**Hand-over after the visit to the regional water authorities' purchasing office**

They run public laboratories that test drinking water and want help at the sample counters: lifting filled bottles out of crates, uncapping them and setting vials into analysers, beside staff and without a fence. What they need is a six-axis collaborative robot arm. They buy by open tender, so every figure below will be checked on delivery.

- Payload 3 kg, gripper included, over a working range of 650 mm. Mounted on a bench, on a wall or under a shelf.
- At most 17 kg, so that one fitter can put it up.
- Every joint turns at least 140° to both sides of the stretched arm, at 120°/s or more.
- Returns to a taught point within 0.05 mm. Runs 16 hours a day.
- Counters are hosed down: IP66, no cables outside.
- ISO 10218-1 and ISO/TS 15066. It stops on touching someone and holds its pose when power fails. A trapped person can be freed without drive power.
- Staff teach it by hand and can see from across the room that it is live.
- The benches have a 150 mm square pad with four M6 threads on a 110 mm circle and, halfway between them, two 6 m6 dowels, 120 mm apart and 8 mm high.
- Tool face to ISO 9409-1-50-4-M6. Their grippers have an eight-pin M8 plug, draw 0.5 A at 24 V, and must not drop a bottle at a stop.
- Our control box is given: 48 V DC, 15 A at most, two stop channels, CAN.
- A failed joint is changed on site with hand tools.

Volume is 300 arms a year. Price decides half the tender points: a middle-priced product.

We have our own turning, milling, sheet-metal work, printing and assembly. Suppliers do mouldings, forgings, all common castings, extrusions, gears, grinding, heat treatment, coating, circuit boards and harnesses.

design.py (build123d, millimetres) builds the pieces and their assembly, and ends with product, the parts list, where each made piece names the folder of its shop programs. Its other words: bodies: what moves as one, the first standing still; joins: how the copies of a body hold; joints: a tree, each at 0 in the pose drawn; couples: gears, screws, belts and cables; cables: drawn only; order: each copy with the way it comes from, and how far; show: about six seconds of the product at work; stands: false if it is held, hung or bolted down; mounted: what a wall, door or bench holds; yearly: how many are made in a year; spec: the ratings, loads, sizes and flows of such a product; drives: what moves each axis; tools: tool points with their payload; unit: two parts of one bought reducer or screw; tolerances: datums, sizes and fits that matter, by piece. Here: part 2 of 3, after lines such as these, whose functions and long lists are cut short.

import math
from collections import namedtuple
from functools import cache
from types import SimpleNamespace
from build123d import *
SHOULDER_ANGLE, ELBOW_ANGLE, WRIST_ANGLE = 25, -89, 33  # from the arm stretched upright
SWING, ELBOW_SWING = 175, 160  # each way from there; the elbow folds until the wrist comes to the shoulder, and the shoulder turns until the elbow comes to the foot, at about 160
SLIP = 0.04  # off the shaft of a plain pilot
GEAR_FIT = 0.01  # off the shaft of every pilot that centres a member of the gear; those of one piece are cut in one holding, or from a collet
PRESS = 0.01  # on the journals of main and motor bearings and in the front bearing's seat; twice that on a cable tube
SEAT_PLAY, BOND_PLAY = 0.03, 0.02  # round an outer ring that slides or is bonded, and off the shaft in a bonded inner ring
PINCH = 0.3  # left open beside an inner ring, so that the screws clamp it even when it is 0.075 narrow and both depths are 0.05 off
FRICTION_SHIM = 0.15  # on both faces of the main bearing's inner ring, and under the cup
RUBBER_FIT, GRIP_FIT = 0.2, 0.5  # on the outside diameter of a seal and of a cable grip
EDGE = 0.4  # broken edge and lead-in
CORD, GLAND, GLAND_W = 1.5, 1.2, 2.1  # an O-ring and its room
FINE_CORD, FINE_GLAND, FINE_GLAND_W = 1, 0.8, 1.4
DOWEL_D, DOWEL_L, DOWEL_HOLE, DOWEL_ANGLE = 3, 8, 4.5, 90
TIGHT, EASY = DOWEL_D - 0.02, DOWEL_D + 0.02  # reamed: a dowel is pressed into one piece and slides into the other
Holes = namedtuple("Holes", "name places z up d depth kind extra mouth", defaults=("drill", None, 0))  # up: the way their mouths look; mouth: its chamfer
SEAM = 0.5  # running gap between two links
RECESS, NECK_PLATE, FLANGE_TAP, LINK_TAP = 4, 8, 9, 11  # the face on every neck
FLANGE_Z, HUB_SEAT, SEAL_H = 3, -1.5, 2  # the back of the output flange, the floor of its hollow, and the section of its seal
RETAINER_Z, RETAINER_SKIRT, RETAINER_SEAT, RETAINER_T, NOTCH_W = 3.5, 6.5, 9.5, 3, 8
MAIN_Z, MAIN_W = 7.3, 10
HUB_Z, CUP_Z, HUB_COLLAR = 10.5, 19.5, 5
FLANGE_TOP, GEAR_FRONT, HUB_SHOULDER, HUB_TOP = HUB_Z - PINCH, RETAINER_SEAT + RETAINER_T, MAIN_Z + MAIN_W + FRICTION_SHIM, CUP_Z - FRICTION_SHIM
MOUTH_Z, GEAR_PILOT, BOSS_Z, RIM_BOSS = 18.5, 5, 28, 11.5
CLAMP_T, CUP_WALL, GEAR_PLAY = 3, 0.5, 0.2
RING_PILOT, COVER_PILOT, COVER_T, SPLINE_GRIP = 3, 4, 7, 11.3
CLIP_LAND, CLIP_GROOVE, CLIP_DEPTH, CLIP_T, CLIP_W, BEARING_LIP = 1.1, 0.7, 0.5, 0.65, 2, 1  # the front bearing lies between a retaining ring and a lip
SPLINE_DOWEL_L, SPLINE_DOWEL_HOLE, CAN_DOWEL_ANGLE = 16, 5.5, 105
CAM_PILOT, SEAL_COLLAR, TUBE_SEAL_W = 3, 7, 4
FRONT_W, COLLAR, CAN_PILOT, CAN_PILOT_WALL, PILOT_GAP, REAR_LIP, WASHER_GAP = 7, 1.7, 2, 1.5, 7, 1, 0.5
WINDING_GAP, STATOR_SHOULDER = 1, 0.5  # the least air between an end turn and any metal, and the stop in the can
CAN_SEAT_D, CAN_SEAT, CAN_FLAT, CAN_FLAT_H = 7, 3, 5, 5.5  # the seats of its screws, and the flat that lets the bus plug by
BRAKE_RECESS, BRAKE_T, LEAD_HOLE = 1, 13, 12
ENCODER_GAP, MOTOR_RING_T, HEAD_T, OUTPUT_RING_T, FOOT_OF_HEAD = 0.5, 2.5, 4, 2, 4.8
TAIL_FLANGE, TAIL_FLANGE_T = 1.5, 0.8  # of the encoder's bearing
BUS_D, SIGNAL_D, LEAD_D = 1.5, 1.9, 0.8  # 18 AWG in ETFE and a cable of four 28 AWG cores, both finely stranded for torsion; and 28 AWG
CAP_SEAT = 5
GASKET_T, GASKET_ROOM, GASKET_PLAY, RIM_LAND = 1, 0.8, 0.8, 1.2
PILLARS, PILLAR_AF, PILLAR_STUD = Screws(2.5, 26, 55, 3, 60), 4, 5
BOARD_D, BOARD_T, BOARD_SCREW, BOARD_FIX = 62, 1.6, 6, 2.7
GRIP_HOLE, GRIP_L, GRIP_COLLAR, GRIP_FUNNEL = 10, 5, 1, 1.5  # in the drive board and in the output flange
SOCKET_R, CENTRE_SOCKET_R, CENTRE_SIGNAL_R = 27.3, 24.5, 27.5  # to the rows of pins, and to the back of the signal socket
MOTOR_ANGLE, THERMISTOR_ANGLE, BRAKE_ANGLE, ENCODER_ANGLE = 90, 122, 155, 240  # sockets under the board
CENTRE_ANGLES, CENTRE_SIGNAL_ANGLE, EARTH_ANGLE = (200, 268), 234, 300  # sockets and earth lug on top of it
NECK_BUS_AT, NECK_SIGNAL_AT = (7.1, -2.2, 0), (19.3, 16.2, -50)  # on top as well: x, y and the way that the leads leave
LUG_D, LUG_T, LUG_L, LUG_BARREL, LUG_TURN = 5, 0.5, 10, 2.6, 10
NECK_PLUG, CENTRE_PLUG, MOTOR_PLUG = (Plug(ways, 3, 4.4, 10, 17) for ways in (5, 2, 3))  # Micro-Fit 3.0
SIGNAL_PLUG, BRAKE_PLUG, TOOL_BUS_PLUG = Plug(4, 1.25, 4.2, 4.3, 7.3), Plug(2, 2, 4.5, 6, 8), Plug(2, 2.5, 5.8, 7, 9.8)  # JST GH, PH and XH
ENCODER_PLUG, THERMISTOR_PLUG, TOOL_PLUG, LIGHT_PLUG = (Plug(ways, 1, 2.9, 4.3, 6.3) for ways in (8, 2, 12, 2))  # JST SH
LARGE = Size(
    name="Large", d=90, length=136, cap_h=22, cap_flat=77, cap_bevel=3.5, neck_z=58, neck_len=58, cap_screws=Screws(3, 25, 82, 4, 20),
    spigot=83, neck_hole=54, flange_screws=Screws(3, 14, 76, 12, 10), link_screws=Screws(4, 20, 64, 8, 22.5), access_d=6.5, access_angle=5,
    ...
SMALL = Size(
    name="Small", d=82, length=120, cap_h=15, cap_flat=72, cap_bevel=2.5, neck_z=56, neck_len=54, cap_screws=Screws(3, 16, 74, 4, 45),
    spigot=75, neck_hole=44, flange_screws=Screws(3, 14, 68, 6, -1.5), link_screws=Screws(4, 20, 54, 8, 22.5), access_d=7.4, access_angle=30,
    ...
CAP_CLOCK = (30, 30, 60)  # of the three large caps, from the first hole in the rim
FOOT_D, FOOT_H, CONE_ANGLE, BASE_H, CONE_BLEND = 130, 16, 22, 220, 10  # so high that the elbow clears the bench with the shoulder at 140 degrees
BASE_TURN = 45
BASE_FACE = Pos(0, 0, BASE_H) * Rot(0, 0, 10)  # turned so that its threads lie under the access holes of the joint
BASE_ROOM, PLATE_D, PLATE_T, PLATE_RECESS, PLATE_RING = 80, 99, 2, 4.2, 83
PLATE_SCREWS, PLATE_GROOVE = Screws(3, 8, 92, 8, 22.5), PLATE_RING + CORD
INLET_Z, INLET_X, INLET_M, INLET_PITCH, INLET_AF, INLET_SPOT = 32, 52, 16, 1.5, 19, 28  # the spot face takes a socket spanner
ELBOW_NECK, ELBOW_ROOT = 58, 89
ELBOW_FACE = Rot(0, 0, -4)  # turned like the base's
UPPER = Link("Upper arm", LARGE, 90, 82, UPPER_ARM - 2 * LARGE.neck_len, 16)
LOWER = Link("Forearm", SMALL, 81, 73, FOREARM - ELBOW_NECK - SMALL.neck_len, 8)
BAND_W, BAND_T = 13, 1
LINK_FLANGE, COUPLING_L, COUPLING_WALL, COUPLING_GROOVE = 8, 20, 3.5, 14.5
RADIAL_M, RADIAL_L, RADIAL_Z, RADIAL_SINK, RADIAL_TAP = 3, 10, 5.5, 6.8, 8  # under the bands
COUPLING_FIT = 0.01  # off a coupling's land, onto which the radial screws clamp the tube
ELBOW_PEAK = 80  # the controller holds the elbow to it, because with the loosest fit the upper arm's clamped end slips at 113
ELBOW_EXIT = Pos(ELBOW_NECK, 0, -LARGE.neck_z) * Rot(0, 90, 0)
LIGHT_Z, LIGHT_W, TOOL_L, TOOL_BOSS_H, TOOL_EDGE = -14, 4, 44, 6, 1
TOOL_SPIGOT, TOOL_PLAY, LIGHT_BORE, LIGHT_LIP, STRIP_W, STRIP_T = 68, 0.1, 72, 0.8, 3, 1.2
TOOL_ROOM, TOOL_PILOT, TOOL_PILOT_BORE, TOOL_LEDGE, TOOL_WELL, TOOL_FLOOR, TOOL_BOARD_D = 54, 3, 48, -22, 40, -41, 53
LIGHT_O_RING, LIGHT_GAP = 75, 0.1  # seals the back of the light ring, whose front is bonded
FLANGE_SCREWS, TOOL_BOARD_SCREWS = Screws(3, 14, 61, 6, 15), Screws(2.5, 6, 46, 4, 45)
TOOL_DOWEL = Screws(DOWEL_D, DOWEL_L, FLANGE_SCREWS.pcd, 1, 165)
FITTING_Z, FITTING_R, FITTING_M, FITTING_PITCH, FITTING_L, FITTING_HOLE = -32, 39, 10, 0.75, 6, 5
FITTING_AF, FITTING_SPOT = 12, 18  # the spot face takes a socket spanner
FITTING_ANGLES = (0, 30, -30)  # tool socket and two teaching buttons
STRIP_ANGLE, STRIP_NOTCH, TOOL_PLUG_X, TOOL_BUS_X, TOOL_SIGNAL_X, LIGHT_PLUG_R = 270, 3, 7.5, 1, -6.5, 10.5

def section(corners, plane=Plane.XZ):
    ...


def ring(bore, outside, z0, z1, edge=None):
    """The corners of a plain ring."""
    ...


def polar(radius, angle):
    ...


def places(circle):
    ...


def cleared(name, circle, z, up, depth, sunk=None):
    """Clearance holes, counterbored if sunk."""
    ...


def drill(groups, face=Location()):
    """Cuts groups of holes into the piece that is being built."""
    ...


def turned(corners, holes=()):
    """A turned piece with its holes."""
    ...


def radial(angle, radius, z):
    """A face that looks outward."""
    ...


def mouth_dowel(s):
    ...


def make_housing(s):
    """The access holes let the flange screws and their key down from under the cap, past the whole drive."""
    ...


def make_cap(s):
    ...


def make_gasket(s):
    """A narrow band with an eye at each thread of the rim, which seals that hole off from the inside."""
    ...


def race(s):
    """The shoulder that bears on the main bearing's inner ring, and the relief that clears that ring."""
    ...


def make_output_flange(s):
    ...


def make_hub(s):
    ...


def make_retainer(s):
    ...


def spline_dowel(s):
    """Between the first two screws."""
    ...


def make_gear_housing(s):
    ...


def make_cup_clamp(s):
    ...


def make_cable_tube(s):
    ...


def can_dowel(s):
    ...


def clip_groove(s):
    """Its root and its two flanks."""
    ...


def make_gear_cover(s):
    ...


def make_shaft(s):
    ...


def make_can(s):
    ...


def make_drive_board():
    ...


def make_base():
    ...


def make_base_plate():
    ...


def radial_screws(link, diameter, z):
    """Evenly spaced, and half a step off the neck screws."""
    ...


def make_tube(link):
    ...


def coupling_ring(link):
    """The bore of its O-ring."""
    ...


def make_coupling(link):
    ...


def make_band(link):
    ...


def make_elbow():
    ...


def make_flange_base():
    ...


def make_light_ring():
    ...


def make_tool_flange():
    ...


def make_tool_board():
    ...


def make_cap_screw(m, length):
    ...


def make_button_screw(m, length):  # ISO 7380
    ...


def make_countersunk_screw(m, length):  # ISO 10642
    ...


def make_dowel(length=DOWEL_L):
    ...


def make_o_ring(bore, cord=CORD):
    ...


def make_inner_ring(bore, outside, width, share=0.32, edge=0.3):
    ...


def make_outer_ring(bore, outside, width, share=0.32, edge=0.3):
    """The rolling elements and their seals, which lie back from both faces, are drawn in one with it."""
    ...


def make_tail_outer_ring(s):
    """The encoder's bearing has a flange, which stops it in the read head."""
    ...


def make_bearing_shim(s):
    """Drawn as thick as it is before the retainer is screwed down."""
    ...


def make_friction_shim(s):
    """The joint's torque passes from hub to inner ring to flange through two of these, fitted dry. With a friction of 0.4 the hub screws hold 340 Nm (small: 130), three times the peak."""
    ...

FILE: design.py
def make_cup_shim(s):
    """The gear's torque passes from the cup's boss to the hub through this friction shim, fitted dry. It has the holes of the boss."""
    return turned(ring(s.boss_bore + EDGE, s.boss, HUB_TOP, CUP_Z), [cleared("cup screws", s.cup_screws, CUP_Z, 1, FRICTION_SHIM)])


def make_retaining_ring(s):
    """Two turns of flat wire without lugs, drawn as a plain ring."""
    root, _, far = clip_groove(s)
    return turned(ring(root - 2 * CLIP_W, root, far - CLIP_T, far))


def make_lip_seal(shaft, bore, width, facing):
    """It stands on z = 0, and its open side faces up (1) or down (-1)."""
    lip, case, wall = shaft - 0.4, bore + RUBBER_FIT, 0.3 * min(width, (bore - shaft) / 2)
    corners = [(lip, 0.35 * width), (shaft + wall, 0), (shaft + 2.5 * wall, 0), (shaft + 2.5 * wall, width - wall), (bore - 2 * wall, width - wall), (bore - 2 * wall, 0), (case, 0), (case, width),
               (shaft + wall, width)]
    return turned([(d, z if facing < 0 else width - z) for d, z in corners])


def make_flexspline(s):
    """The cup; its teeth and those of the circular spline are left plain."""
    inside = s.cup - 2 * CUP_WALL
    corners = [(s.boss_bore, CUP_Z, 0.3), (s.boss, CUP_Z), (s.boss, s.clamp_z - CUP_WALL), (s.cup, s.clamp_z - CUP_WALL, 0.6), (s.cup, s.ring_z), (s.cup + 0.6, s.ring_z),
               (s.cup + 0.6, s.cover_z), (inside, s.cover_z), (inside, s.clamp_z, 0.3), (s.boss_bore, s.clamp_z, 0.3)]
    return turned(corners, [cleared("cup screws", s.cup_screws, s.clamp_z, 1, s.boss_t)])


def make_circular_spline(s):
    bore, pilot = s.cup + 0.6 + GEAR_PLAY, s.ring_pilot - GEAR_FIT
    corners = [(bore, s.ring_z - RING_PILOT), (pilot, s.ring_z - RING_PILOT, 0.3), (pilot, s.ring_z), (s.ring, s.ring_z, EDGE), (s.ring, s.cover_z, EDGE), (pilot, s.cover_z),
               (pilot, s.cover_z + COVER_PILOT, 0.3), (bore, s.cover_z + COVER_PILOT)]
    return turned(corners, [cleared("spline screws", s.ring_screws, s.cover_z, 1, s.ring_w), Holes("dowel", spline_dowel(s), s.cover_z, 1, EASY, s.ring_w)])


def make_wave_generator(s):
    """Cam and flexible bearing, with a hub made to order for the shaft's end and the tube's seal; the oval is drawn round."""
    outside, hub, bore = s.cup - 2 * CUP_WALL - GEAR_PLAY, s.front[0] + 3, s.front[0] + PRESS + GEAR_FIT
    front, stop = s.track_z, s.track_z + TUBE_SEAL_W
    collar = [(s.tube_seal - 1, s.cam_z), (s.tube_seal - 1, stop), (s.tube_seal, stop), (s.tube_seal, front, EDGE), (s.tube_seal + 3, front), (s.tube_seal + 3, s.cam_z)]
    balls = [(outside - 2.5, 0), (outside - 2.5, 1), (outside - 7.5, 1), (outside - 7.5, 0)]
    corners = [(s.shaft_bore, s.cam_z), *collar, *((d, s.cam_z + z) for d, z in balls[::-1]), (outside, s.cam_z, 0.3), (outside, s.cover_z, 0.3), *((d, s.cover_z - z) for d, z in balls),
               (hub, s.cover_z), (hub, s.front_z - PINCH), (bore, s.front_z - PINCH, 0.3), (bore, s.shaft_z), (s.shaft_bore, s.shaft_z)]
    return turned(corners, [cleared("screws", s.cam_screws, s.cam_z, -1, s.shaft_z - s.cam_z)])


def make_stator(s):
    iron, copper, z0, z1 = s.stator - SLIP, s.stator - 2 * (STATOR_SHOULDER + WINDING_GAP), s.rotor_z, s.rotor_z + s.stack
    return turned([(s.stator_bore, z0), (s.winding_bore, z0), (s.winding_bore, z0 - s.end_turn, 0.6), (copper, z0 - s.end_turn, 0.6), (copper, z0), (iron, z0), (iron, z1, 0.3),
                   (copper, z1), (copper, s.winding_z, 0.6), (s.winding_bore, s.winding_z, 0.6), (s.winding_bore, z1), (s.stator_bore, z1)])


def make_rotor(s, poles=16):
    with BuildPart() as rotor:
        revolve(section(ring(s.rotor_seat, s.stator_bore - 1, s.rotor_z, s.rotor_z + s.stack, 0.3)), Axis.Z)
        with BuildSketch(Plane.XY.offset(s.rotor_z)):
            with PolarLocations(s.stator_bore / 2 - 0.5, poles):
                Rectangle(3, 0.8)
        extrude(amount=s.stack, mode=Mode.SUBTRACT)
    return rotor.part


def make_wave_washer(s):
    """It presses with some 50 N; its waves are drawn as a flat ring, 0.2 into the bearing."""
    seat = s.brake_z - REAR_LIP
    return turned(ring(s.rear[1] - 4, s.rear[1] - 0.6, seat - WASHER_GAP - 0.2, seat))


def brake_disc_sizes(s):
    """Hub, lining, and the lining's two faces."""
    return s.rear[0] + 4.5, s.brake_screws.pcd - 6, s.brake_z + BRAKE_T - 3.5, s.brake_z + BRAKE_T - 1.5


def make_brake(s):
    """Magnet, armature and end plate."""
    hub, lining, z0, z1 = brake_disc_sizes(s)
    top, outside = s.brake_z + BRAKE_T, s.brake - SLIP
    corners = [(hub + 1, s.brake_z), (outside, s.brake_z, EDGE), (outside, top, 0.2), (hub + 1, top), (hub + 1, z1 + 0.1), (lining + 1, z1 + 0.1), (lining + 1, z0 - 0.1), (hub + 1, z0 - 0.1)]
    return turned(corners, [cleared("screws", s.brake_screws, top, 1, BRAKE_T)])


def make_brake_disc(s):
    hub, lining, z0, z1 = brake_disc_sizes(s)
    with BuildPart() as disc:
        revolve(section([(0, z0 - 5), (hub, z0 - 5), (hub, z0), (lining, z0), (lining, z1), (0, z1)]), Axis.Z)
        with BuildSketch(Plane.XY.offset(z1)):
            Rectangle(s.square + SLIP, s.square + SLIP)
            Circle(s.rear[0] / 2, mode=Mode.INTERSECT)
        extrude(amount=-BRAKE_T, mode=Mode.SUBTRACT)
    return disc.part


def make_motor_encoder_ring(s):
    return turned([(s.journal, s.encoder_z, 0.3), *ring(s.journal, s.brake_screws.pcd - 6, s.encoder_z, s.shaft_top)[1:]])


def make_output_encoder_ring(s):
    """Its boss stands on the encoder bearing, which sets its gap to the read head."""
    bore, boss, outside, foot = s.tail[0], s.tail[0] + 1.5, s.brake_screws.pcd - 6, s.head_z + HEAD_T
    return turned([(bore, foot, 0.2), (boss, foot), (boss, foot + ENCODER_GAP), (outside, foot + ENCODER_GAP), (outside, s.tube_top), (bore, s.tube_top)])


def make_read_head(s):
    """One carrier between the two rings, with two opposed sensors for each, so that run-out cancels. Its bearing centres it on the tube before its three feet are screwed down."""
    top, foot, seat, rebate = s.head_z + HEAD_T, s.brake_z + BRAKE_T, s.tail[1] + SEAT_PLAY, s.tail[1] + TAIL_FLANGE + 0.2
    with BuildPart() as head:
        revolve(section([(seat, s.head_z, 0.3), (s.head, s.head_z, 0.3), (s.head, top, 0.3), (rebate, top), (rebate, top - TAIL_FLANGE_T), (seat, top - TAIL_FLANGE_T, 0.2)]), Axis.Z)
        with BuildSketch(Plane.XY.offset(foot)):
            with Locations(*places(s.brake_screws)):
                Circle(FOOT_OF_HEAD / 2 - EDGE)
        extrude(amount=s.head_z - foot)
        drill([cleared("screws", s.brake_screws, top, 1, top - foot)])
    return head.part


def make_grip(s):
    """Slit along one side, it is closed round the bus and pushed into its hole. The cores pack into 4.7 (small: 3.9, in wrist 3: 3.6), so it squeezes them by 0.6 or more. Its collar stands on z = 0."""
    body, collar = GRIP_HOLE + GRIP_FIT, GRIP_HOLE + 2 * GRIP_COLLAR
    with BuildPart() as grip:
        revolve(section([(s.grip, -GRIP_L, EDGE), (body, -GRIP_L, 0.6), (body, 0), (collar, 0), (collar, GRIP_COLLAR), (GRIP_HOLE - 1, GRIP_COLLAR), (s.grip, -GRIP_FUNNEL)]), Axis.Z)
        Box(GRIP_HOLE, 0.1, 3 * GRIP_L, align=(Align.MIN, Align.CENTER, Align.CENTER), mode=Mode.SUBTRACT)
    return grip.part


def make_lug():
    """A crimped ring terminal whose barrel points along -x."""
    with BuildPart() as lug:
        with BuildSketch():
            Circle(LUG_D / 2)
            Rectangle(LUG_L, LUG_BARREL, align=(Align.MAX, Align.CENTER))
            Circle(BOARD_FIX / 2, mode=Mode.SUBTRACT)
        extrude(amount=LUG_T)
        with Locations((-LUG_L, 0, 0)):
            Box(LUG_L / 2, LUG_BARREL, LUG_BARREL, align=(Align.MIN, Align.CENTER, Align.MIN))
    return lug.part


def make_pillar():
    with BuildPart() as pillar:
        with BuildSketch():
            RegularPolygon(PILLAR_AF / 2, 6, major_radius=False, rotation=30)
        extrude(amount=PILLARS.length)
        Cylinder(PILLARS.m / 2, PILLAR_STUD, align=(Align.CENTER, Align.CENTER, Align.MAX))
        drill([Holes("thread", [(0, 0)], PILLARS.length, 1, PILLARS.m, BOARD_SCREW + 1)])
    return pillar.part


def make_socket(plug, plugged=True):
    """The pins lie along y, and the leads leave toward +z. Header and latched plug are drawn as one piece, of which only the header is soldered."""
    foot = (Align.CENTER, Align.CENTER, Align.MIN)
    with BuildPart() as socket:
        Box(plug.thick, plug.pitch * (plug.ways + 1) + 0.6, plug.header, align=foot)
        if plugged:
            Box(plug.thick - 0.6, plug.pitch * plug.ways + 0.8, plug.mated, align=foot)
            with Locations((plug.thick / 2, 0, plug.header - 2)):
                Box(1.6, plug.pitch + 0.6, (plug.mated - plug.header) / 2 + 2, align=foot)
    return socket.part


def fitting(corners, across_flats, height):
    """A panel fitting with its hexagon. It seals on its spot face with a gasket of its own, which is left out."""
    with BuildPart() as piece:
        with BuildSketch():
            RegularPolygon(across_flats / 2, 6, major_radius=False)
            Circle(corners[1][0] / 2 - 1, mode=Mode.SUBTRACT)
        extrude(amount=height)
        revolve(section(corners), Axis.Z)
    return piece.part


def make_inlet():
    thread = INLET_X - BASE_ROOM / 2 - 1
    return fitting([(0, -thread), (INLET_M, -thread, 0.8), (INLET_M, 0), (17, 0), (17, 16, 0.5), (14, 16), (14, 8), (0, 8)], INLET_AF, 5)


def make_tool_socket():
    return fitting([(0, -FITTING_L), (FITTING_M, -FITTING_L, 0.5), (FITTING_M, 3), (7, 3), (7, -3), (0, -3)], FITTING_AF, 3)


def make_button():
    return fitting([(0, -FITTING_L), (FITTING_M, -FITTING_L, 0.5), (FITTING_M, 2), (8, 2), (8, 3, 0.4), (0, 3)], FITTING_AF, 2)


def make_led_strip():
    return turned(ring(TOOL_SPIGOT - TOOL_PLAY, TOOL_SPIGOT + 2 * STRIP_T, LIGHT_Z - 0.1 - STRIP_W, LIGHT_Z - 0.1))


# ================================================================ where the links stand
SIZES = {s.name: s for s in (LARGE, SMALL)}
Joint = namedtuple("Joint", "name size index housing output housed_in output_on pose")  # two frames, and the bodies that they belong to
FLIP = Rot(180, 0, 0)
BASE = Rot(0, 0, BASE_TURN)
OUTPUT_1 = BASE * BASE_FACE
HOUSING_1 = Pos(0, 0, BASE_H) * Rot(0, 0, -90)
OUTPUT_2 = HOUSING_1 * LARGE.neck
HOUSING_2 = OUTPUT_2 * Rot(0, 0, 180 - SHOULDER_ANGLE)
UPPER_TUBE = HOUSING_2 * LARGE.neck
UPPER_COUPLING = UPPER_TUBE * Pos(0, 0, UPPER.length) * FLIP
HOUSING_3 = UPPER_COUPLING * LARGE.neck.inverse()
ELBOW = HOUSING_3 * Rot(0, 0, 180 - ELBOW_ANGLE)
OUTPUT_3 = ELBOW * ELBOW_FACE
LOWER_TUBE = ELBOW * ELBOW_EXIT
LOWER_COUPLING = LOWER_TUBE * Pos(0, 0, LOWER.length) * Rot(0, 180, 0)
HOUSING_4 = LOWER_COUPLING * SMALL.neck.inverse()
OUTPUT_4 = HOUSING_4 * Rot(0, 0, WRIST_ANGLE - 180)
HOUSING_5 = OUTPUT_4 * SMALL.neck.inverse()
OUTPUT_5 = HOUSING_5 * Rot(0, 0, -90)
HOUSING_6 = OUTPUT_5 * SMALL.neck.inverse()
TOOL = HOUSING_6 * Rot(0, 0, 90)
JOINTS = J1, J2, J3, J4, J5, J6 = (
    Joint("base", LARGE, 0, HOUSING_1, OUTPUT_1, "shoulder link", "base link", 0),
    Joint("shoulder", LARGE, 1, HOUSING_2, OUTPUT_2, "upper arm", "shoulder link", SHOULDER_ANGLE),
    Joint("elbow", LARGE, 2, HOUSING_3, OUTPUT_3, "upper arm", "forearm", ELBOW_ANGLE),
    Joint("wrist 1", SMALL, 0, HOUSING_4, OUTPUT_4, "forearm", "wrist 1 link", WRIST_ANGLE),
    Joint("wrist 2", SMALL, 1, HOUSING_5, OUTPUT_5, "wrist 1 link", "wrist 2 link", 0),
    Joint("wrist 3", SMALL, 2, HOUSING_6, TOOL, "wrist 2 link", "flange", 0))
TOOL_BOARD = Pos(0, 0, TOOL_LEDGE)
EARTH_LUG = Rot(0, 0, EARTH_ANGLE) * Pos(PILLARS.pcd / 2, 0, BOARD_T) * Rot(0, 0, LUG_TURN)


def under_board(angle):
    return Rot(0, 0, angle) * Pos(SOCKET_R, 0, 0) * FLIP


def lying(plug, radius, angle):
    """On top of a board, with its leads toward the middle, or away from it if the radius is negative."""
    return Rot(0, 0, angle) * Pos(radius, 0, BOARD_T + plug.thick / 2) * Rot(0, -90, 0)


def toward_notch(plug, x, y, way):
    """A socket of the neck's lead, lying on top of the drive board."""
    return Pos(x, y) * lying(plug, 0, way + 180)


def circle_of(circle, z, up=1):
    """The places of a circle of screws whose heads look that way."""
    return [Pos(x, y, z) * Rot(90 - 90 * up, 0, 0) for x, y in places(circle)]


def housed(s, piece, *spots):
    """Copies in the housing of every joint of that size."""
    return [j.housing * spot * piece for j in JOINTS if j.size is s for spot in spots or [Location()]]


def driven(s, piece, *spots):
    """Copies on the output of every joint of that size."""
    return [j.output * spot * piece for j in JOINTS if j.size is s for spot in spots or [Location()]]


def screwed(put, s, circle, z, up=1):
    return put(s, make_cap_screw(circle.m, circle.length), *circle_of(circle, z, up))


def on_boards(piece, *spots):
    return [j.housing * Pos(0, 0, j.size.board_z) * spot * piece for j in JOINTS for spot in spots]


def cap_place(j):
    return j.housing * Rot(0, 0, CAP_CLOCK[j.index] if j.size is LARGE else 0)


def lift(z):
    return Pos(0, 0, z)


def dowel_place(s):
    return Pos(*polar(s.link_screws.pcd / 2, DOWEL_ANGLE), -RECESS - DOWEL_L / 2)


def dowel_in(s, spots, z, length=DOWEL_L):
    return housed(s, make_dowel(length), Pos(*spots(s)[0], z))


def neck_ring(s):
    return make_o_ring(s.spigot - 2 * FINE_CORD, FINE_CORD)


def board_screws():
    """The last one holds the earth lug."""
    *plain, earth = circle_of(PILLARS, BOARD_T)
    return *plain, lift(LUG_T) * earth


NECK_RING = lift(FINE_GLAND_W / 2 - RECESS)
FRICTION_SHIMS = lift(MAIN_Z - FRICTION_SHIM), lift(MAIN_Z + MAIN_W)
NECK_BUS, NECK_SIGNAL = toward_notch(NECK_PLUG, *NECK_BUS_AT), toward_notch(SIGNAL_PLUG, *NECK_SIGNAL_AT)
LINK_FACES = ((UPPER_TUBE, LARGE), (UPPER_COUPLING, LARGE), (LOWER_TUBE, SMALL), (LOWER_COUPLING, SMALL))

if __name__ == "__main__":
    L, S = LARGE, SMALL
    large_cap, small_cap, large_gasket, small_gasket, large_ring, small_ring = make_cap(L), make_cap(S), make_gasket(L), make_gasket(S), neck_ring(L), neck_ring(S)
    dowel, pillar, centre_socket, signal_socket, button = make_dowel(), make_pillar(), make_socket(CENTRE_PLUG), make_socket(SIGNAL_PLUG), make_button()
    radial_screw, plate_screw = make_countersunk_screw(RADIAL_M, RADIAL_L), make_button_screw(*PLATE_SCREWS[:2])
    board_screw = make_cap_screw(PILLARS.m, BOARD_SCREW)
    assembly = Compound(children=[
        BASE * make_base(),  # Base-1
        BASE * lift(PLATE_RECESS - PLATE_T) * make_base_plate(),  # Base plate-1
        BASE * lift(PLATE_RECESS + GLAND / 2) * make_o_ring(PLATE_RING),  # Base O-ring-1
        *[BASE * spot * plate_screw for spot in circle_of(PLATE_SCREWS, PLATE_RECESS - PLATE_T, -1)],  # Base plate screw
        BASE * radial(0, INLET_X, INLET_Z) * make_inlet(),  # Base socket-1

        *housed(L, make_housing(L)),  # Large housing
        *[cap_place(j) * large_cap for j in JOINTS[:3]],  # Large cap
        *[cap_place(j) * spot * make_cap_screw(*L.cap_screws[:2]) for j in JOINTS[:3] for spot in circle_of(L.cap_screws, L.length - CAP_SEAT)],  # Large cap screw
        *[cap_place(j) * lift(L.rim_z - GASKET_ROOM) * large_gasket for j in JOINTS[:3]],  # Large cap gasket
        *housed(L, make_lip_seal(L.spigot, L.seal, FLANGE_Z - SEAM, -1), lift(SEAM)),  # Large lip seal
        *housed(L, make_retainer(L)),  # Large bearing retainer
        *housed(L, make_bearing_shim(L)),  # Large bearing shim
        *screwed(housed, L, L.mouth_screws, RETAINER_SEAT, -1),  # Large retainer screw
        *screwed(housed, L, L.bearing_screws, RETAINER_SEAT, -1),  # Large bearing screw
        *housed(L, make_gear_housing(L)),  # Large gear housing
        *housed(L, make_outer_ring(*L.main, MAIN_W, 0.4), lift(MAIN_Z)),  # Large main bearing outer ring
        *driven(L, make_inner_ring(*L.main, MAIN_W, 0.4), lift(MAIN_Z)),  # Large main bearing inner ring
        *driven(L, make_friction_shim(L), *FRICTION_SHIMS),  # Large friction shim
        *driven(L, make_output_flange(L)),  # Large output flange
        *driven(L, large_ring, NECK_RING),  # Large flange O-ring
        *screwed(driven, L, L.flange_screws, FLANGE_Z),  # Large flange screw
        *driven(L, make_hub(L)),  # Large output hub
        *screwed(driven, L, L.hub_screws, HUB_SEAT, -1),  # Large hub screw
        *driven(L, make_cup_shim(L)),  # Large cup shim
        *driven(L, make_flexspline(L)),  # Large flexspline
        *driven(L, make_cup_clamp(L)),  # Large cup clamp
        *screwed(driven, L, L.cup_screws, L.clamp_z + CLAMP_T),  # Large cup screw
        *driven(L, make_cable_tube(L)),  # Large cable tube
        *housed(L, make_grip(L), lift(L.board_z + BOARD_T)),  # Large head grip
        *driven(L, make_grip(L), lift(HUB_SEAT) * FLIP),  # Large foot grip
        *housed(L, make_circular_spline(L)),  # Large circular spline
        *housed(L, make_o_ring(L.ring_pilot, FINE_CORD), lift(L.cover_z + FINE_GLAND_W / 2)),  # Large gear O-ring
        *housed(L, make_gear_cover(L)),  # Large gear cover
        *screwed(housed, L, L.ring_screws, L.ring_seat),  # Large spline screw
        *housed(L, make_wave_generator(L)),  # Large wave generator
        *screwed(housed, L, L.cam_screws, L.cam_z, -1),  # Large wave generator screw
        *housed(L, make_lip_seal(L.tube, L.tube_seal, TUBE_SEAL_W, -1), lift(L.track_z)),  # Large tube seal
        *housed(L, make_shaft(L)),  # Large motor shaft
        *housed(L, make_inner_ring(*L.front), lift(L.front_z)),  # Large front bearing inner ring
        *housed(L, make_outer_ring(*L.front), lift(L.front_z)),  # Large front bearing outer ring
        *housed(L, make_retaining_ring(L)),  # Large retaining ring
        *housed(L, make_inner_ring(*L.rear), lift(L.rear_z)),  # Large rear bearing inner ring
        *housed(L, make_outer_ring(*L.rear), lift(L.rear_z)),  # Large rear bearing outer ring
        *housed(L, make_wave_washer(L)),  # Large wave washer
        *housed(L, make_rotor(L)),  # Large motor rotor
        *housed(L, make_stator(L)),  # Large motor stator
        *housed(L, make_can(L)),  # Large motor can
        *screwed(housed, L, L.can_screws, L.can_top - CAN_SEAT),  # Large can screw
        *housed(L, make_brake(L)),  # Large brake
        *housed(L, make_brake_disc(L)),  # Large brake disc
        *screwed(housed, L, L.brake_screws, L.head_z + HEAD_T),  # Large brake screw
        *housed(L, make_motor_encoder_ring(L)),  # Large motor encoder ring
        *driven(L, make_output_encoder_ring(L)),  # Large output encoder ring
        *housed(L, make_read_head(L)),  # Large encoder read head
        *driven(L, make_inner_ring(*L.tail, edge=0.15), lift(L.head_z)),  # Large encoder bearing inner ring
        *housed(L, make_tail_outer_ring(L), lift(L.head_z)),  # Large encoder bearing outer ring
        *housed(L, centre_socket, lift(L.board_z) * lying(CENTRE_PLUG, CENTRE_SOCKET_R, CENTRE_ANGLES[0])),  # Large second bus socket

        *housed(S, make_housing(S)),  # Small housing
        *[cap_place(j) * small_cap for j in JOINTS[3:]],  # Small cap
        *[cap_place(j) * spot * make_cap_screw(*S.cap_screws[:2]) for j in JOINTS[3:] for spot in circle_of(S.cap_screws, S.length - CAP_SEAT)],  # Small cap screw
        *[cap_place(j) * lift(S.rim_z - GASKET_ROOM) * small_gasket for j in JOINTS[3:]],  # Small cap gasket
        *housed(S, make_lip_seal(S.spigot, S.seal, FLANGE_Z - SEAM, -1), lift(SEAM)),  # Small lip seal
        *housed(S, make_retainer(S)),  # Small bearing retainer
        *housed(S, make_bearing_shim(S)),  # Small bearing shim
        *screwed(housed, S, S.mouth_screws, RETAINER_SEAT, -1),  # Small retainer screw
        *screwed(housed, S, S.bearing_screws, RETAINER_SEAT, -1),  # Small bearing screw
        *housed(S, make_gear_housing(S)),  # Small gear housing
        *housed(S, make_outer_ring(*S.main, MAIN_W, 0.4), lift(MAIN_Z)),  # Small main bearing outer ring
        *driven(S, make_inner_ring(*S.main, MAIN_W, 0.4), lift(MAIN_Z)),  # Small main bearing inner ring
        *driven(S, make_friction_shim(S), *FRICTION_SHIMS),  # Small friction shim
        *driven(S, make_output_flange(S)),  # Small output flange
        *driven(S, small_ring, NECK_RING),  # Small flange O-ring
        *screwed(driven, S, S.flange_screws, FLANGE_Z),  # Small flange screw
        *driven(S, make_hub(S)),  # Small output hub
        *screwed(driven, S, S.hub_screws, HUB_SEAT, -1),  # Small hub screw
        *driven(S, make_cup_shim(S)),  # Small cup shim
        *driven(S, make_flexspline(S)),  # Small flexspline
        *driven(S, make_cup_clamp(S)),  # Small cup clamp
        *screwed(driven, S, S.cup_screws, S.clamp_z + CLAMP_T),  # Small cup screw
        *driven(S, make_cable_tube(S)),  # Small cable tube
        *housed(S, make_grip(S), lift(S.board_z + BOARD_T)),  # Small head grip
        *driven(S, make_grip(S), lift(HUB_SEAT) * FLIP),  # Small foot grip
        *housed(S, make_circular_spline(S)),  # Small circular spline
        *housed(S, make_o_ring(S.ring_pilot, FINE_CORD), lift(S.cover_z + FINE_GLAND_W / 2)),  # Small gear O-ring
        *housed(S, make_gear_cover(S)),  # Small gear cover
        *screwed(housed, S, S.ring_screws, S.ring_seat),  # Small spline screw
        *housed(S, make_wave_generator(S)),  # Small wave generator
        *screwed(housed, S, S.cam_screws, S.cam_z, -1),  # Small wave generator screw
        *housed(S, make_lip_seal(S.tube, S.tube_seal, TUBE_SEAL_W, -1), lift(S.track_z)),  # Small tube seal
        *housed(S, make_shaft(S)),  # Small motor shaft
        *housed(S, make_inner_ring(*S.front), lift(S.front_z)),  # Small front bearing inner ring
        *housed(S, make_outer_ring(*S.front), lift(S.front_z)),  # Small front bearing outer ring
        *housed(S, make_retaining_ring(S)),  # Small retaining ring
        *housed(S, make_inner_ring(*S.rear), lift(S.rear_z)),  # Small rear bearing inner ring
        *housed(S, make_outer_ring(*S.rear), lift(S.rear_z)),  # Small rear bearing outer ring
        *housed(S, make_wave_washer(S)),  # Small wave washer
        *housed(S, make_rotor(S)),  # Small motor rotor
        *housed(S, make_stator(S)),  # Small motor stator
        *housed(S, make_can(S)),  # Small motor can
        *screwed(housed, S, S.can_screws, S.can_top - CAN_SEAT),  # Small can screw
        *housed(S, make_brake(S)),  # Small brake
        *housed(S, make_brake_disc(S)),  # Small brake disc
        *screwed(housed, S, S.brake_screws, S.head_z + HEAD_T),  # Small brake screw
        *housed(S, make_motor_encoder_ring(S)),  # Small motor encoder ring
        *driven(S, make_output_encoder_ring(S)),  # Small output encoder ring
        *housed(S, make_read_head(S)),  # Small encoder read head
        *driven(S, make_inner_ring(*S.tail, edge=0.15), lift(S.head_z)),  # Small encoder bearing inner ring
        *housed(S, make_tail_outer_ring(S), lift(S.head_z)),  # Small encoder bearing outer ring
        *housed(S, make_socket(CENTRE_PLUG, plugged=False), lift(S.board_z) * lying(CENTRE_PLUG, CENTRE_SOCKET_R, CENTRE_ANGLES[0])),  # Small second bus socket

        *[j.output * dowel_place(j.size) * dowel for j in JOINTS],  # Flange dowel
        *[j.output * spot * dowel for j in JOINTS for spot in circle_of(j.size.hub_pins, HUB_Z - DOWEL_L / 2)],  # Hub dowel
        *[copy for s in (L, S) for copy in dowel_in(s, mouth_dowel, MOUTH_Z - DOWEL_L / 2)],  # Housing dowel
        *[copy for s in (L, S) for copy in dowel_in(s, spline_dowel, s.ring_z - SPLINE_DOWEL_HOLE, SPLINE_DOWEL_L)],  # Spline dowel
        *[copy for s in (L, S) for copy in dowel_in(s, can_dowel, s.can_z - DOWEL_L / 2)],  # Can dowel
        *on_boards(make_drive_board(), Location()),  # Drive board
        *on_boards(pillar, *circle_of(PILLARS, -PILLARS.length)),  # Board pillar
        *on_boards(board_screw, *board_screws()),  # Board screw
        *on_boards(make_lug(), EARTH_LUG),  # Earth lug
        *on_boards(make_socket(NECK_PLUG), NECK_BUS),  # Neck bus socket
        *on_boards(signal_socket, NECK_SIGNAL),  # Neck signal socket
        *on_boards(centre_socket, lying(CENTRE_PLUG, CENTRE_SOCKET_R, CENTRE_ANGLES[1])),  # Centre bus socket
        *on_boards(signal_socket, lying(SIGNAL_PLUG, CENTRE_SIGNAL_R, CENTRE_SIGNAL_ANGLE)),  # Centre signal socket
        *on_boards(make_socket(MOTOR_PLUG), under_board(MOTOR_ANGLE)),  # Motor socket
        *on_boards(make_socket(THERMISTOR_PLUG), under_board(THERMISTOR_ANGLE)),  # Thermistor socket
        *on_boards(make_socket(BRAKE_PLUG), under_board(BRAKE_ANGLE)),  # Brake socket

        *on_boards(make_socket(ENCODER_PLUG), under_board(ENCODER_ANGLE)),  # Encoder socket

        UPPER_TUBE * make_tube(UPPER),  # Upper arm tube-1
        UPPER_COUPLING * make_coupling(UPPER),  # Upper arm coupling-1
        UPPER_COUPLING * make_band(UPPER),  # Upper arm band-1
        UPPER_COUPLING * lift(COUPLING_GROOVE + GLAND_W / 2) * make_o_ring(coupling_ring(UPPER)),  # Upper arm coupling O-ring-1
        *[face * NECK_RING * large_ring for face in (UPPER_TUBE, UPPER_COUPLING)],  # Upper arm O-ring
        *[UPPER_COUPLING * spot * radial_screw for spot in radial_screws(UPPER, UPPER.d - 2 * BAND_T, RADIAL_Z)],  # Upper arm radial screw
        ELBOW * make_elbow(),  # Elbow-1
        LOWER_TUBE * make_tube(LOWER),  # Forearm tube-1
        LOWER_COUPLING * make_coupling(LOWER),  # Forearm coupling-1
        LOWER_COUPLING * make_band(LOWER),  # Forearm band-1
        LOWER_COUPLING * lift(COUPLING_GROOVE + GLAND_W / 2) * make_o_ring(coupling_ring(LOWER)),  # Forearm coupling O-ring-1
        *[face * NECK_RING * small_ring for face in (LOWER_TUBE, LOWER_COUPLING)],  # Forearm O-ring
        *[LOWER_COUPLING * spot * radial_screw for spot in radial_screws(LOWER, LOWER.d - 2 * BAND_T, RADIAL_Z)],  # Forearm radial screw
        *[face * spot * make_cap_screw(*s.link_screws[:2]) for face, s in LINK_FACES for spot in circle_of(s.link_screws, LINK_FLANGE)],  # Link screw
        *[face * dowel_place(s) * dowel for face, s in LINK_FACES],  # Link dowel

        TOOL * make_flange_base(),  # Flange base-1
        TOOL * make_light_ring(),  # Light ring-1
        TOOL * make_led_strip(),  # LED strip-1
        TOOL * make_tool_flange(),  # Tool flange-1
        TOOL * lift(LIGHT_Z - LIGHT_GAP + GLAND / 2) * make_o_ring(LIGHT_O_RING),  # Tool O-ring-1
        *[TOOL * spot * make_cap_screw(*FLANGE_SCREWS[:2]) for spot in circle_of(FLANGE_SCREWS, -RECESS - FLANGE_SCREWS.m - 0.2)],  # Tool flange screw
        TOOL * circle_of(TOOL_DOWEL, LIGHT_Z - DOWEL_L / 2)[0] * dowel,  # Tool dowel-1
        TOOL * TOOL_BOARD * make_tool_board(),  # Tool board-1
        *[TOOL * TOOL_BOARD * spot * board_screw for spot in circle_of(TOOL_BOARD_SCREWS, BOARD_T)],  # Tool board screw
        TOOL * TOOL_BOARD * Pos(TOOL_BUS_X, 0, BOARD_T) * make_socket(TOOL_BUS_PLUG),  # Tool bus socket-1
        TOOL * TOOL_BOARD * Pos(TOOL_SIGNAL_X, 0, BOARD_T) * signal_socket,  # Tool signal socket-1
        TOOL * TOOL_BOARD * Pos(TOOL_PLUG_X, 0, 0) * FLIP * make_socket(TOOL_PLUG),  # Tool lead socket-1
        TOOL * TOOL_BOARD * lying(LIGHT_PLUG, -LIGHT_PLUG_R, STRIP_ANGLE + 180) * make_socket(LIGHT_PLUG),  # Light socket-1
        TOOL * radial(FITTING_ANGLES[0], FITTING_R, FITTING_Z) * make_tool_socket(),  # Tool socket-1
        *[TOOL * radial(angle, FITTING_R, FITTING_Z) * button for angle in FITTING_ANGLES[1:]],  # Teach button
    ])


# ================================================================ harness
BEND = 3.3  # times the diameter
Core = namedtuple("Core", "colour d angle pin neck_pin")  # the angle of its centre socket; its places in that plug and in the neck's, counted from their middles
CORES = (Core("red", BUS_D, CENTRE_ANGLES[0], -0.5, 2), Core("black", BUS_D, CENTRE_ANGLES[0], 0.5, -2), Core("grey", SIGNAL_D, CENTRE_SIGNAL_ANGLE, 0, None),
         Core("red", BUS_D, CENTRE_ANGLES[1], -0.5, 1), Core("black", BUS_D, CENTRE_ANGLES[1], 0.5, 0), Core("green", BUS_D, EARTH_ANGLE, 0, -1))
RISER_GAP, RISER_PITCH, BUS_RISER, SIGNAL_RISER = 3.5, 2, -10, 20  # where the bus climbs beside the motor can, between two access holes
NECK_ENTRY = -6  # behind a neck's face, where the bunch opens


def xyz(v):
    return [round(c, 3) + 0 for c in v]


def point(frame, *p):
    return (frame * Pos(*p)).position


def heading(frame, *v):
    return point(frame, *v) - frame.position


def within(frame, p):
    return point(frame.inverse(), *p)


def lead(d, colour, corners):
    """One wire, along straights and arcs through its corners (body, point)."""
    radius, ways = BEND * d, [(b - a).normalized() for (_, a), (_, b) in zip(corners, corners[1:])]
    stations = [(*corners[0], ways[0])]
    for (body, corner), a, b in zip(corners[1:], ways, ways[1:]):
        half = math.radians(a.get_angle(b)) / 2
        tangent, crown = radius * math.tan(half), corner + (b - a) * (radius * math.tan(half / 2) / 2 / math.cos(half))
        stations += [(body, corner - a * tangent, a), (body, crown, (a + b).normalized()), (body, corner + b * tangent, b)]
    stations.append((*corners[-1], ways[-1]))
    stations = [here for k, here in enumerate(stations) if k == 0 or (here[1] - stations[k - 1][1]).length > 0.3]
    return {"d": d, "finish": colour + " plastic", "through": [[body, xyz(at), xyz(way)] for body, at, way in stations]}


def row(body, frame, corners, d, pitch, colours):
    """Wires side by side along a frame's y, through corners (x, z)."""
    middle = (len(colours) - 1) / 2
    return [lead(d, colour, [(body, point(frame, x, (k - middle) * pitch, z)) for x, z in corners]) for k, colour in enumerate(colours)]


def cores_of(s):
    return CORES[4 - 2 * s.pairs:]


def in_bunch(s, core):
    """A core's place in the round bunch, which keeps the order of the centre sockets."""
    cores = cores_of(s)
    middle = sum(c.angle for c in cores) / len(cores)
    return polar(s.bunch / 2, middle + (cores.index(core) + 0.5 - len(cores) / 2) * 360 / len(cores))


def through_joint(j, core):
    """From the top of a drive board through the head grip, the cable tube and the foot grip. The bunch lies straight in the middle of the joint's range."""
    s, board = j.size, j.housing * lift(j.size.board_z)
    frame, level, mouth = board * Rot(0, 0, core.angle), BOARD_T + CENTRE_PLUG.thick / 2, CENTRE_SOCKET_R - CENTRE_PLUG.mated
    if core.angle in CENTRE_ANGLES:
        start = [point(frame, mouth, core.pin * CENTRE_PLUG.pitch, level)]
    elif core.angle == EARTH_ANGLE:
        start = [*(point(board * EARTH_LUG, -LUG_L - run, 0, LUG_BARREL / 2) for run in (0, 4)), point(frame, mouth + 1.5, -0.5, level)]
    else:
        start = [point(frame, r, 0, level) for r in (CENTRE_SIGNAL_R - SIGNAL_PLUG.mated, mouth + 1.5)]
    turned_by = j.housing * Rot(0, 0, -j.pose if j is J3 else j.pose)
    return [*((j.housed_in, p) for p in start), *((j.housed_in, point(board, *in_bunch(s, core), z)) for z in (level, BOARD_T - GRIP_L - 2)),
            *((j.output_on, point(turned_by, *in_bunch(s, core), z)) for z in (HUB_Z, HUB_SEAT - 3 if j is J6 else NECK_ENTRY))]


def through_neck(j, core, corners):
    """Carries a wire on from the face of a neck, up beside the motor can, through the board's notch and over into its socket on top."""
    s, signal, pin = j.size, core.neck_pin is None, core.neck_pin or 0
    plug, (x, y, way) = (SIGNAL_PLUG, NECK_SIGNAL_AT) if signal else (NECK_PLUG, NECK_BUS_AT)
    riser, socket = j.housing * Rot(0, 0, SIGNAL_RISER if signal else BUS_RISER), j.housing * Pos(x, y, s.board_z) * Rot(0, 0, way)
    foot, level, turn = s.neck_z + 3 * (within(j.housing, corners[-1][1]).Z - s.neck_z), BOARD_T + plug.thick / 2, plug.mated + BEND * core.d
    return [*corners, *((j.housed_in, point(riser, s.can / 2 + RISER_GAP, pin * RISER_PITCH, z)) for z in (foot, s.can_top - 2)),
            *((j.housed_in, point(socket, run, pin * plug.pitch, z)) for run, z in ((turn, s.can_top + 10 - s.board_z), (turn, level), (plug.mated, level)))]


def round_corner(body, frame, corners, level, reach):
    """Carries a wire that comes down a frame's z on along its x."""
    x, y, _ = within(frame, corners[-1][1])
    return [*corners, (body, point(frame, x, y, level + x)), (body, point(frame, reach, y, level + x))]


def along_upper_arm(core):
    ends = [("upper arm", point(UPPER_TUBE, *in_bunch(LARGE, core), z)) for z in (NECK_ENTRY, UPPER.length - NECK_ENTRY)]
    return through_neck(J2, core, through_neck(J3, core, ends)[::-1])


def into_tool(core):
    x, y, plug = (TOOL_SIGNAL_X, 0, SIGNAL_PLUG) if core.neck_pin is None else (TOOL_BUS_X, (core.neck_pin + 0.5) * TOOL_BUS_PLUG.pitch, TOOL_BUS_PLUG)
    return [*through_joint(J6, core), *(("flange", point(TOOL, x, y, TOOL_LEDGE + BOARD_T + plug.mated + rise)) for rise in (3, 0))]


def bus():
    """The power rail ends at wrist 3: the lead to the tool board has no red wire."""
    to_next = lambda j, core: through_neck(JOINTS[JOINTS.index(j) + 1], core, through_joint(j, core))
    large = lambda core: (round_corner("base link", BASE, through_joint(J1, core), INLET_Z, BASE_ROOM / 2 + 1), through_neck(J1, core, through_joint(J2, core)), along_upper_arm(core),
                          through_neck(J4, core, round_corner("forearm", ELBOW, through_joint(J3, core), -LARGE.neck_z, ELBOW_NECK + LOWER.length - NECK_ENTRY)))
    small = lambda core: (to_next(J4, core), to_next(J5, core), *([into_tool(core)] if core.colour != "red" else []))
    return [lead(core.d, core.colour, corners) for s, sections in ((LARGE, large), (SMALL, small)) for core in cores_of(s) for corners in sections(core)]


def joint_leads(j):
    s, body, turned_to = j.size, j.housed_in, lambda angle: j.housing * Rot(0, 0, angle)
    phases = [(s.lead_r, s.winding_z), (s.lead_r, s.can_top - 2), (SOCKET_R, s.can_top + 6), (SOCKET_R, s.board_z - MOTOR_PLUG.mated)]
    brake = [(s.brake / 2 - 0.4, s.brake_z + 4), (SOCKET_R, s.brake_z + 4), (SOCKET_R, s.board_z - BRAKE_PLUG.mated)]
    encoder = [(s.head / 2 - 0.2, s.head_z + 1), (SOCKET_R, s.head_z + 1), (SOCKET_R, s.board_z - ENCODER_PLUG.mated)]
    thermistor = [[*((body, point(turned_to(MOTOR_ANGLE), s.lead_r + side, LEAD_HOLE / 2 - 1.3, z)) for z in (s.winding_z, s.can_top + 3 + side)),
                   *((body, point(turned_to(THERMISTOR_ANGLE), SOCKET_R, -side, z)) for z in (s.can_top + 9 + side, s.board_z - THERMISTOR_PLUG.mated))] for side in (-0.5, 0.5)]
    return [*row(body, turned_to(MOTOR_ANGLE), phases, BUS_D, MOTOR_PLUG.pitch, ("yellow", "white", "blue")), *(lead(LEAD_D, "white", corners) for corners in thermistor),
            *row(body, turned_to(BRAKE_ANGLE), brake, LEAD_D, BRAKE_PLUG.pitch, ("red", "black")),
            *row(body, turned_to(ENCODER_ANGLE), encoder, LEAD_D, ENCODER_PLUG.pitch, ("red", "black", *["grey"] * (ENCODER_PLUG.ways - 2)))]


def tool_leads():
    leads, plug_z = [], TOOL_LEDGE - TOOL_PLUG.mated
    rows = [(FITTING_ANGLES[0], 0.5, ("brown", "blue", "white", "grey")), (FITTING_ANGLES[0], -0.5, ("red", "green", "yellow", "black")),
            *((angle, 0, ("white", "black")) for angle in FITTING_ANGLES[1:])]
    for angle, aside, colours in rows:
        r, z = TOOL_PLUG_X / math.cos(math.radians(angle)) + aside, FITTING_Z + aside
        leads += row("flange", TOOL * Rot(0, 0, angle), [(FITTING_R - FITTING_L, z), (r, z), (r, plug_z)], LEAD_D, TOOL_PLUG.pitch, colours)
    high, low, plug_r = LIGHT_Z - TOOL_PILOT / 2, TOOL_LEDGE + BOARD_T + LIGHT_PLUG.thick / 2, LIGHT_PLUG_R + LIGHT_PLUG.mated
    strip = [(TOOL_SPIGOT / 2, high), (TOOL_PILOT_BORE / 2, high), (plug_r + 2, low), (plug_r, low)]
    return leads + row("flange", TOOL * Rot(0, 0, STRIP_ANGLE), strip, LEAD_D, LIGHT_PLUG.pitch, ("red", "black"))


# ================================================================ the product
WHITE = "#f1f1ef paint"


def made(name, material, finish, **more):
    return {name: {"folder": name.lower().replace(" ", "_"), "material": material, "finish": finish, **more}}


def bought(what, finish, material, grams, **more):
    return {"bought": what, "finish": finish, "material": material, "grams": grams, **more}


STAINLESS = {"material": "stainless steel 304"}  # the screws that water reaches
ZINC_FLAKE = {"material": "bolt steel 23MnB4", "finish": "zinc steel"}  # the screws under the bands: class 10.9, zinc flake, with medium thread locker, tightened crosswise to 1.4 Nm on a dry land
MICRO_FIT, JST_GH = "Micro-Fit 3.0 {}-way connector, {}, 8.5 A a contact", "JST GH 4-way connector, {}, 1 A"


def cap_screw(circle):
    """Class 12.9 unless stainless, with medium thread locker. M3 and M4 are tightened to 1.5 and 3 Nm in A356-T6 and 6061; M3, M4 and M5 to 2, 4 and 9 Nm in 7075 and steel.
    Every stainless M3 is tightened to 1 Nm, and M2 and M2.5 to 0.4 Nm."""
    return {"bought": f"ISO4762 M{circle.m:g}x{circle.length:g}", "finish": "blackened steel"}


def o_ring(bore, cord=CORD):
    return {"bought": f"ORING {bore:g}x{cord:g}"}


def thread(male, d, pitch, z0, z1):
    return {"male": male, "d": d, "pitch": pitch, "from": [0, 0, z0], "to": [0, 0, z1]}


def screws_of(s):
    return {"cap": s.cap_screws, "retainer": s.mouth_screws, "bearing": s.bearing_screws, "flange": s.flange_screws, "hub": s.hub_screws, "cup": s.cup_screws, "spline": s.ring_screws,
            "wave generator": s.cam_screws, "can": s.can_screws, "brake": s.brake_screws}


def joint_pieces(s, bearings, motor, brake, grams):
    n, g = s.name, SimpleNamespace(**grams)
    gear = f"strain wave gear set, high-torque cup type, size {s.gear}, {s.ratio}:1"
    main = f"crossed roller bearing CRBH {s.main[0]}{MAIN_W} UU, {s.main[0]} x {s.main[1]} x {MAIN_W}"
    tail = f"flanged shielded ball bearing F{bearings[2]}, {s.tail[0]} x {s.tail[1]} x {s.tail[2]}"
    motor = f"frameless servo motor {s.stator} x {s.stack} with winding thermistor, 48 V {motor}"
    brake = f"spring-applied holding brake {s.brake} x {BRAKE_T}, 48 V {brake}"
    encoder = f"dual magnetic ring encoder, 19 bit, 3.3 V, bore {s.tail[0]}"
    parts = {
        **{f"{where} screw": cap_screw(circle) for where, circle in screws_of(s).items()}, "cap screw": cap_screw(s.cap_screws) | STAINLESS,
        "flange O-ring": o_ring(s.spigot - 2 * FINE_CORD, FINE_CORD), "gear O-ring": o_ring(s.ring_pilot, FINE_CORD),
        "lip seal": bought(f"slim rotary lip seal {s.spigot} x {s.seal} x {FLANGE_Z - SEAM}", "black rubber", "rubber NBR", g.seal),
        "tube seal": bought(f"rotary lip seal {s.tube} x {s.tube_seal} x {TUBE_SEAL_W}", "black rubber", "rubber FKM", 2),
        **{f"{end} grip": bought(f"slit rubber cable grip, bore {s.grip}, for a {GRIP_HOLE} mm hole in {seat}", "black rubber", "rubber NBR", 0.5) for end, seat in (("head", "sheet"), ("foot", "plate"))},
        "bearing shim": bought(f"precision shim ring for a {s.main[1]} mm bore, chosen from 0.1 to 0.44 in steps of 0.02", "steel", "spring steel", 1.4),
        "friction shim": bought(f"diamond-coated friction shim {s.main[0]} x {race(s)[0]} x {FRICTION_SHIM}, friction 0.4 or more", "nickel", "spring steel", 0.4),
        "cup shim": bought(f"diamond-coated friction shim for the cup of a size {s.gear} strain wave gear, {FRICTION_SHIM} thick, friction 0.4 or more", "nickel", "spring steel", g.shim),
        "retaining ring": bought(f"light spiral retaining ring for a {s.front[1]} mm bore", "steel", "spring steel", 1, flexible=True),
        "main bearing outer ring": bought(main, "steel", "bearing steel 100Cr6", g.outer), "main bearing inner ring": bought(main, "steel", "bearing steel 100Cr6", g.inner),
        "flexspline": bought(gear, "steel", "alloy steel 42CrMo4", g.cup), "circular spline": bought(gear, "blackened steel", "ductile iron", g.ring),
        "wave generator": bought(gear, "steel", "bearing steel 100Cr6", g.cam),
        **{f"{end} bearing {side} ring": {"bought": f"BEARING {number}"} for end, number in zip(("front", "rear"), bearings) for side in ("inner", "outer")},
        "encoder bearing inner ring": bought(tail, "steel", "bearing steel 100Cr6", 1), "encoder bearing outer ring": bought(tail, "steel", "bearing steel 100Cr6", 1.5),
        "wave washer": bought(f"wave spring washer for bearing {bearings[1]}, free height 1.5", "blackened steel", "spring steel", 0.5, flexible=True),
        "motor stator": bought(motor, "copper", "electrical steel M270-35A", g.stator), "motor rotor": bought(motor, "steel", "steel C45", g.rotor),
        "brake": bought(brake, "blackened steel", "steel C45", g.brake), "brake disc": bought(brake, "dark grey plastic", "steel C45", g.disc),
        **{f"{side} encoder ring": bought(encoder, "blackened steel", "stainless steel 430", g.track) for side in ("motor", "output")},
        "encoder read head": bought(encoder, "green plastic", "aluminium 6061-T6", g.head),
        "second bus socket": plugged(MICRO_FIT.format(2, "lying"), 1.2) if s.pairs > 1 else bought(MICRO_FIT.format(2, "lying") + ", header only", "black plastic", "PA6", 0.7)}
    return {
        **made(f"{n} housing", "aluminium A356", WHITE), **made(f"{n} cap", "aluminium 6061-T6", WHITE), **made(f"{n} cap gasket", "rubber EPDM", "black rubber"),
        **made(f"{n} output flange", "aluminium 7075-T6", "dark grey anodised aluminium"),
        **made(f"{n} bearing retainer", "aluminium 7075-T6", "aluminium"), **made(f"{n} gear housing", "aluminium 7075-T6", "aluminium"),
        **made(f"{n} output hub", "alloy steel 42CrMo4", "blackened steel"), **made(f"{n} cup clamp", "alloy steel 42CrMo4", "blackened steel"),
        **made(f"{n} cable tube", "stainless steel 420", "stainless steel"), **made(f"{n} gear cover", "aluminium 6061-T6", "aluminium"),
        **made(f"{n} motor shaft", "alloy steel 42CrMo4", "steel"), **made(f"{n} motor can", "aluminium 6061-T6", "aluminium"),
        **{f"{n} {part}": what for part, what in parts.items()}}


def link_pieces(link, band):
    n = link.name
    return {**made(f"{n} tube", "aluminium 6061-T6", WHITE), **made(f"{n} coupling", "aluminium 6061-T6", "aluminium"), **made(f"{n} band", "rubber EPDM", band),
            f"{n} coupling O-ring": o_ring(coupling_ring(link)), f"{n} O-ring": o_ring(link.size.spigot - 2 * FINE_CORD, FINE_CORD), f"{n} radial screw": {"bought": f"ISO10642 M{RADIAL_M}x{RADIAL_L}", **ZINC_FLAKE}}


def link_tolerances(link):
    """The tube's mouth and the land that it is clamped onto."""
    return {f"{link.name} tube": {"features": [{"at": [0, 0, link.length - RADIAL_Z], "d": link.bore, "size": "H7"}]},
            f"{link.name} coupling": {"features": [{"at": [0, 0, RADIAL_Z], "d": link.bore - COUPLING_FIT, "size": "h6"}]}}


def plugged(what, grams, colour="black"):
    return bought(what + ", header with keyed plug", colour + " plastic", "PA6", grams)


def copies(name, count=1, group=0):
    return [f"{name}-{group * count + k + 1}" for k in range(count)]


def parts_of(j):
    """A function that gives the copies of a joint's pieces by their short names."""
    s = j.size
    counts = {**{f"{where} screw": circle.count for where, circle in screws_of(s).items()}, "friction shim": len(FRICTION_SHIMS),
              "Hub dowel": s.hub_pins.count, "Board pillar": PILLARS.count, "Board screw": PILLARS.count}
    one = lambda part: copies(part, counts.get(part, 1), JOINTS.index(j)) if part[0].isupper() else copies(f"{s.name} {part}", counts.get(part, 1), j.index)
    return lambda *parts: [copy for part in parts for copy in one(part)]


UNDER_BOARD = ("Motor socket", "Thermistor socket", "Brake socket", "Encoder socket")
ON_BOARD = ("Neck bus socket", "Neck signal socket", "Centre bus socket", "second bus socket", "Centre signal socket")
IN_HOUSING = ("housing", "cap", "cap screw", "cap gasket", "lip seal", "bearing retainer", "retainer screw", "bearing screw", "gear housing", "Housing dowel", "main bearing outer ring",
              "circular spline", "Spline dowel", "gear O-ring", "gear cover", "spline screw", "front bearing outer ring", "rear bearing outer ring", "wave washer", "motor stator", "motor can",
              "Can dowel", "can screw", "brake", "brake screw", "encoder read head", "encoder bearing outer ring", "head grip", "Drive board", "Board pillar", "Board screw", "Earth lug",
              "bearing shim", "retaining ring", *UNDER_BOARD, *ON_BOARD)
ON_OUTPUT = ("main bearing inner ring", "output flange", "flange O-ring", "flange screw", "output hub", "hub screw", "flexspline", "cup clamp", "cup screw", "cable tube",
             "encoder bearing inner ring", "output encoder ring", "Flange dowel", "Hub dowel", "friction shim", "cup shim", "foot grip")
ON_ROTOR = ("motor shaft", "wave generator", "wave generator screw", "tube seal", "front bearing inner ring", "rear bearing inner ring", "motor rotor", "brake disc", "motor encoder ring")
TOOL_SOCKETS = ("Tool bus socket-1", "Tool signal socket-1", "Light socket-1", "Tool lead socket-1")


def link_copies(link, k):
    n = link.name
    return [f"{n} tube-1", f"{n} coupling-1", f"{n} band-1", f"{n} coupling O-ring-1", *copies(f"{n} O-ring", 2), *copies(f"{n} radial screw", link.radial_count),
            *copies("Link screw", 2 * link.size.link_screws.count, k), *copies("Link dowel", 2, k)]


def bodies():
    links = {"base link": ["Base-1"], "shoulder link": [], "upper arm": link_copies(UPPER, 0), "forearm": ["Elbow-1", *link_copies(LOWER, 1)], "wrist 1 link": [], "wrist 2 link": [],
             "flange": ["Flange base-1", "Light ring-1", "LED strip-1", "Tool flange-1", "Tool O-ring-1", "Tool dowel-1", "Tool board-1", *TOOL_SOCKETS, "Tool socket-1",
                        *copies("Tool flange screw", FLANGE_SCREWS.count), *copies("Tool board screw", TOOL_BOARD_SCREWS.count), *copies("Teach button", 2)]}
    for j in JOINTS:
        links[j.housed_in] += parts_of(j)(*IN_HOUSING)
        links[j.output_on] += parts_of(j)(*ON_OUTPUT)
        links[j.name + " rotor"] = parts_of(j)(*ON_ROTOR)
    return links


def joint_joins(j):
    """The encoder rings and the encoder's bearing are bonded with a retaining compound that lets go when it is warmed.
    The front bearing is pressed in with it, so that it doesn't creep in its warm seat."""
    of = parts_of(j)
    pairs = [("motor stator", "motor can", "glue"), ("motor rotor", "motor shaft", "glue"), ("motor encoder ring", "motor shaft", "glue"), ("output encoder ring", "cable tube", "glue"),
             ("encoder bearing outer ring", "encoder read head", "glue"), ("encoder bearing inner ring", "cable tube", "glue"), ("cable tube", "output hub", "press"),
             ("main bearing inner ring", "output hub", "press"), ("front bearing inner ring", "motor shaft", "press"), ("rear bearing inner ring", "motor shaft", "press"),
             ("front bearing outer ring", "gear cover", "press"), ("tube seal", "wave generator", "press"), ("lip seal", "housing", "press"), ("Flange dowel", "output flange", "press"),
             ("Hub dowel", "output hub", "press"), ("Housing dowel", "gear housing", "press"), ("Spline dowel", "gear housing", "press"), ("Can dowel", "gear cover", "press"),
             ("head grip", "Drive board", "press"), ("foot grip", "output flange", "press"), *((socket, "Drive board", "solder") for socket in UNDER_BOARD + ON_BOARD)]
    return [[copy, *of(seat), how] for part, seat, how in pairs for copy in of(part)]


def peak_of(j):
    return ELBOW_PEAK if j is J3 else j.size.peak


def axis_of(j):
    """The three parallel axes all point along +y."""
    return xyz(heading(j.housing, 0, 0, -1 if j in (J2, J3, J5, J6) else 1))


def hinges(j):
    inner, outer = (j.output_on, j.housed_in) if j in (J1, J2) else (j.housed_in, j.output_on)
    swing = ELBOW_SWING if j is J3 else SWING
    return [{"name": j.name, "type": "hinge", "on": inner, "moves": outer, "at": xyz(point(j.housing, 0, 0, MAIN_Z + MAIN_W / 2)), "axis": axis_of(j), "range": [-swing - j.pose, swing - j.pose]},
            {"name": j.name + " motor", "type": "hinge", "on": j.housed_in, "moves": j.name + " rotor", "at": xyz(point(j.housing, 0, 0, j.size.rotor_z)), "axis": axis_of(j)}]


# ---------------------------------------------------------------- order of assembly
def put(what, frame=None, way=1, travel=30):
    """A step from the +z or -z side of a frame."""
    return {"put": what} if frame is None else {"put": what, "from": [round(c, 6) + 0 for c in heading(frame, 0, 0, way)], "travel": round(travel)}
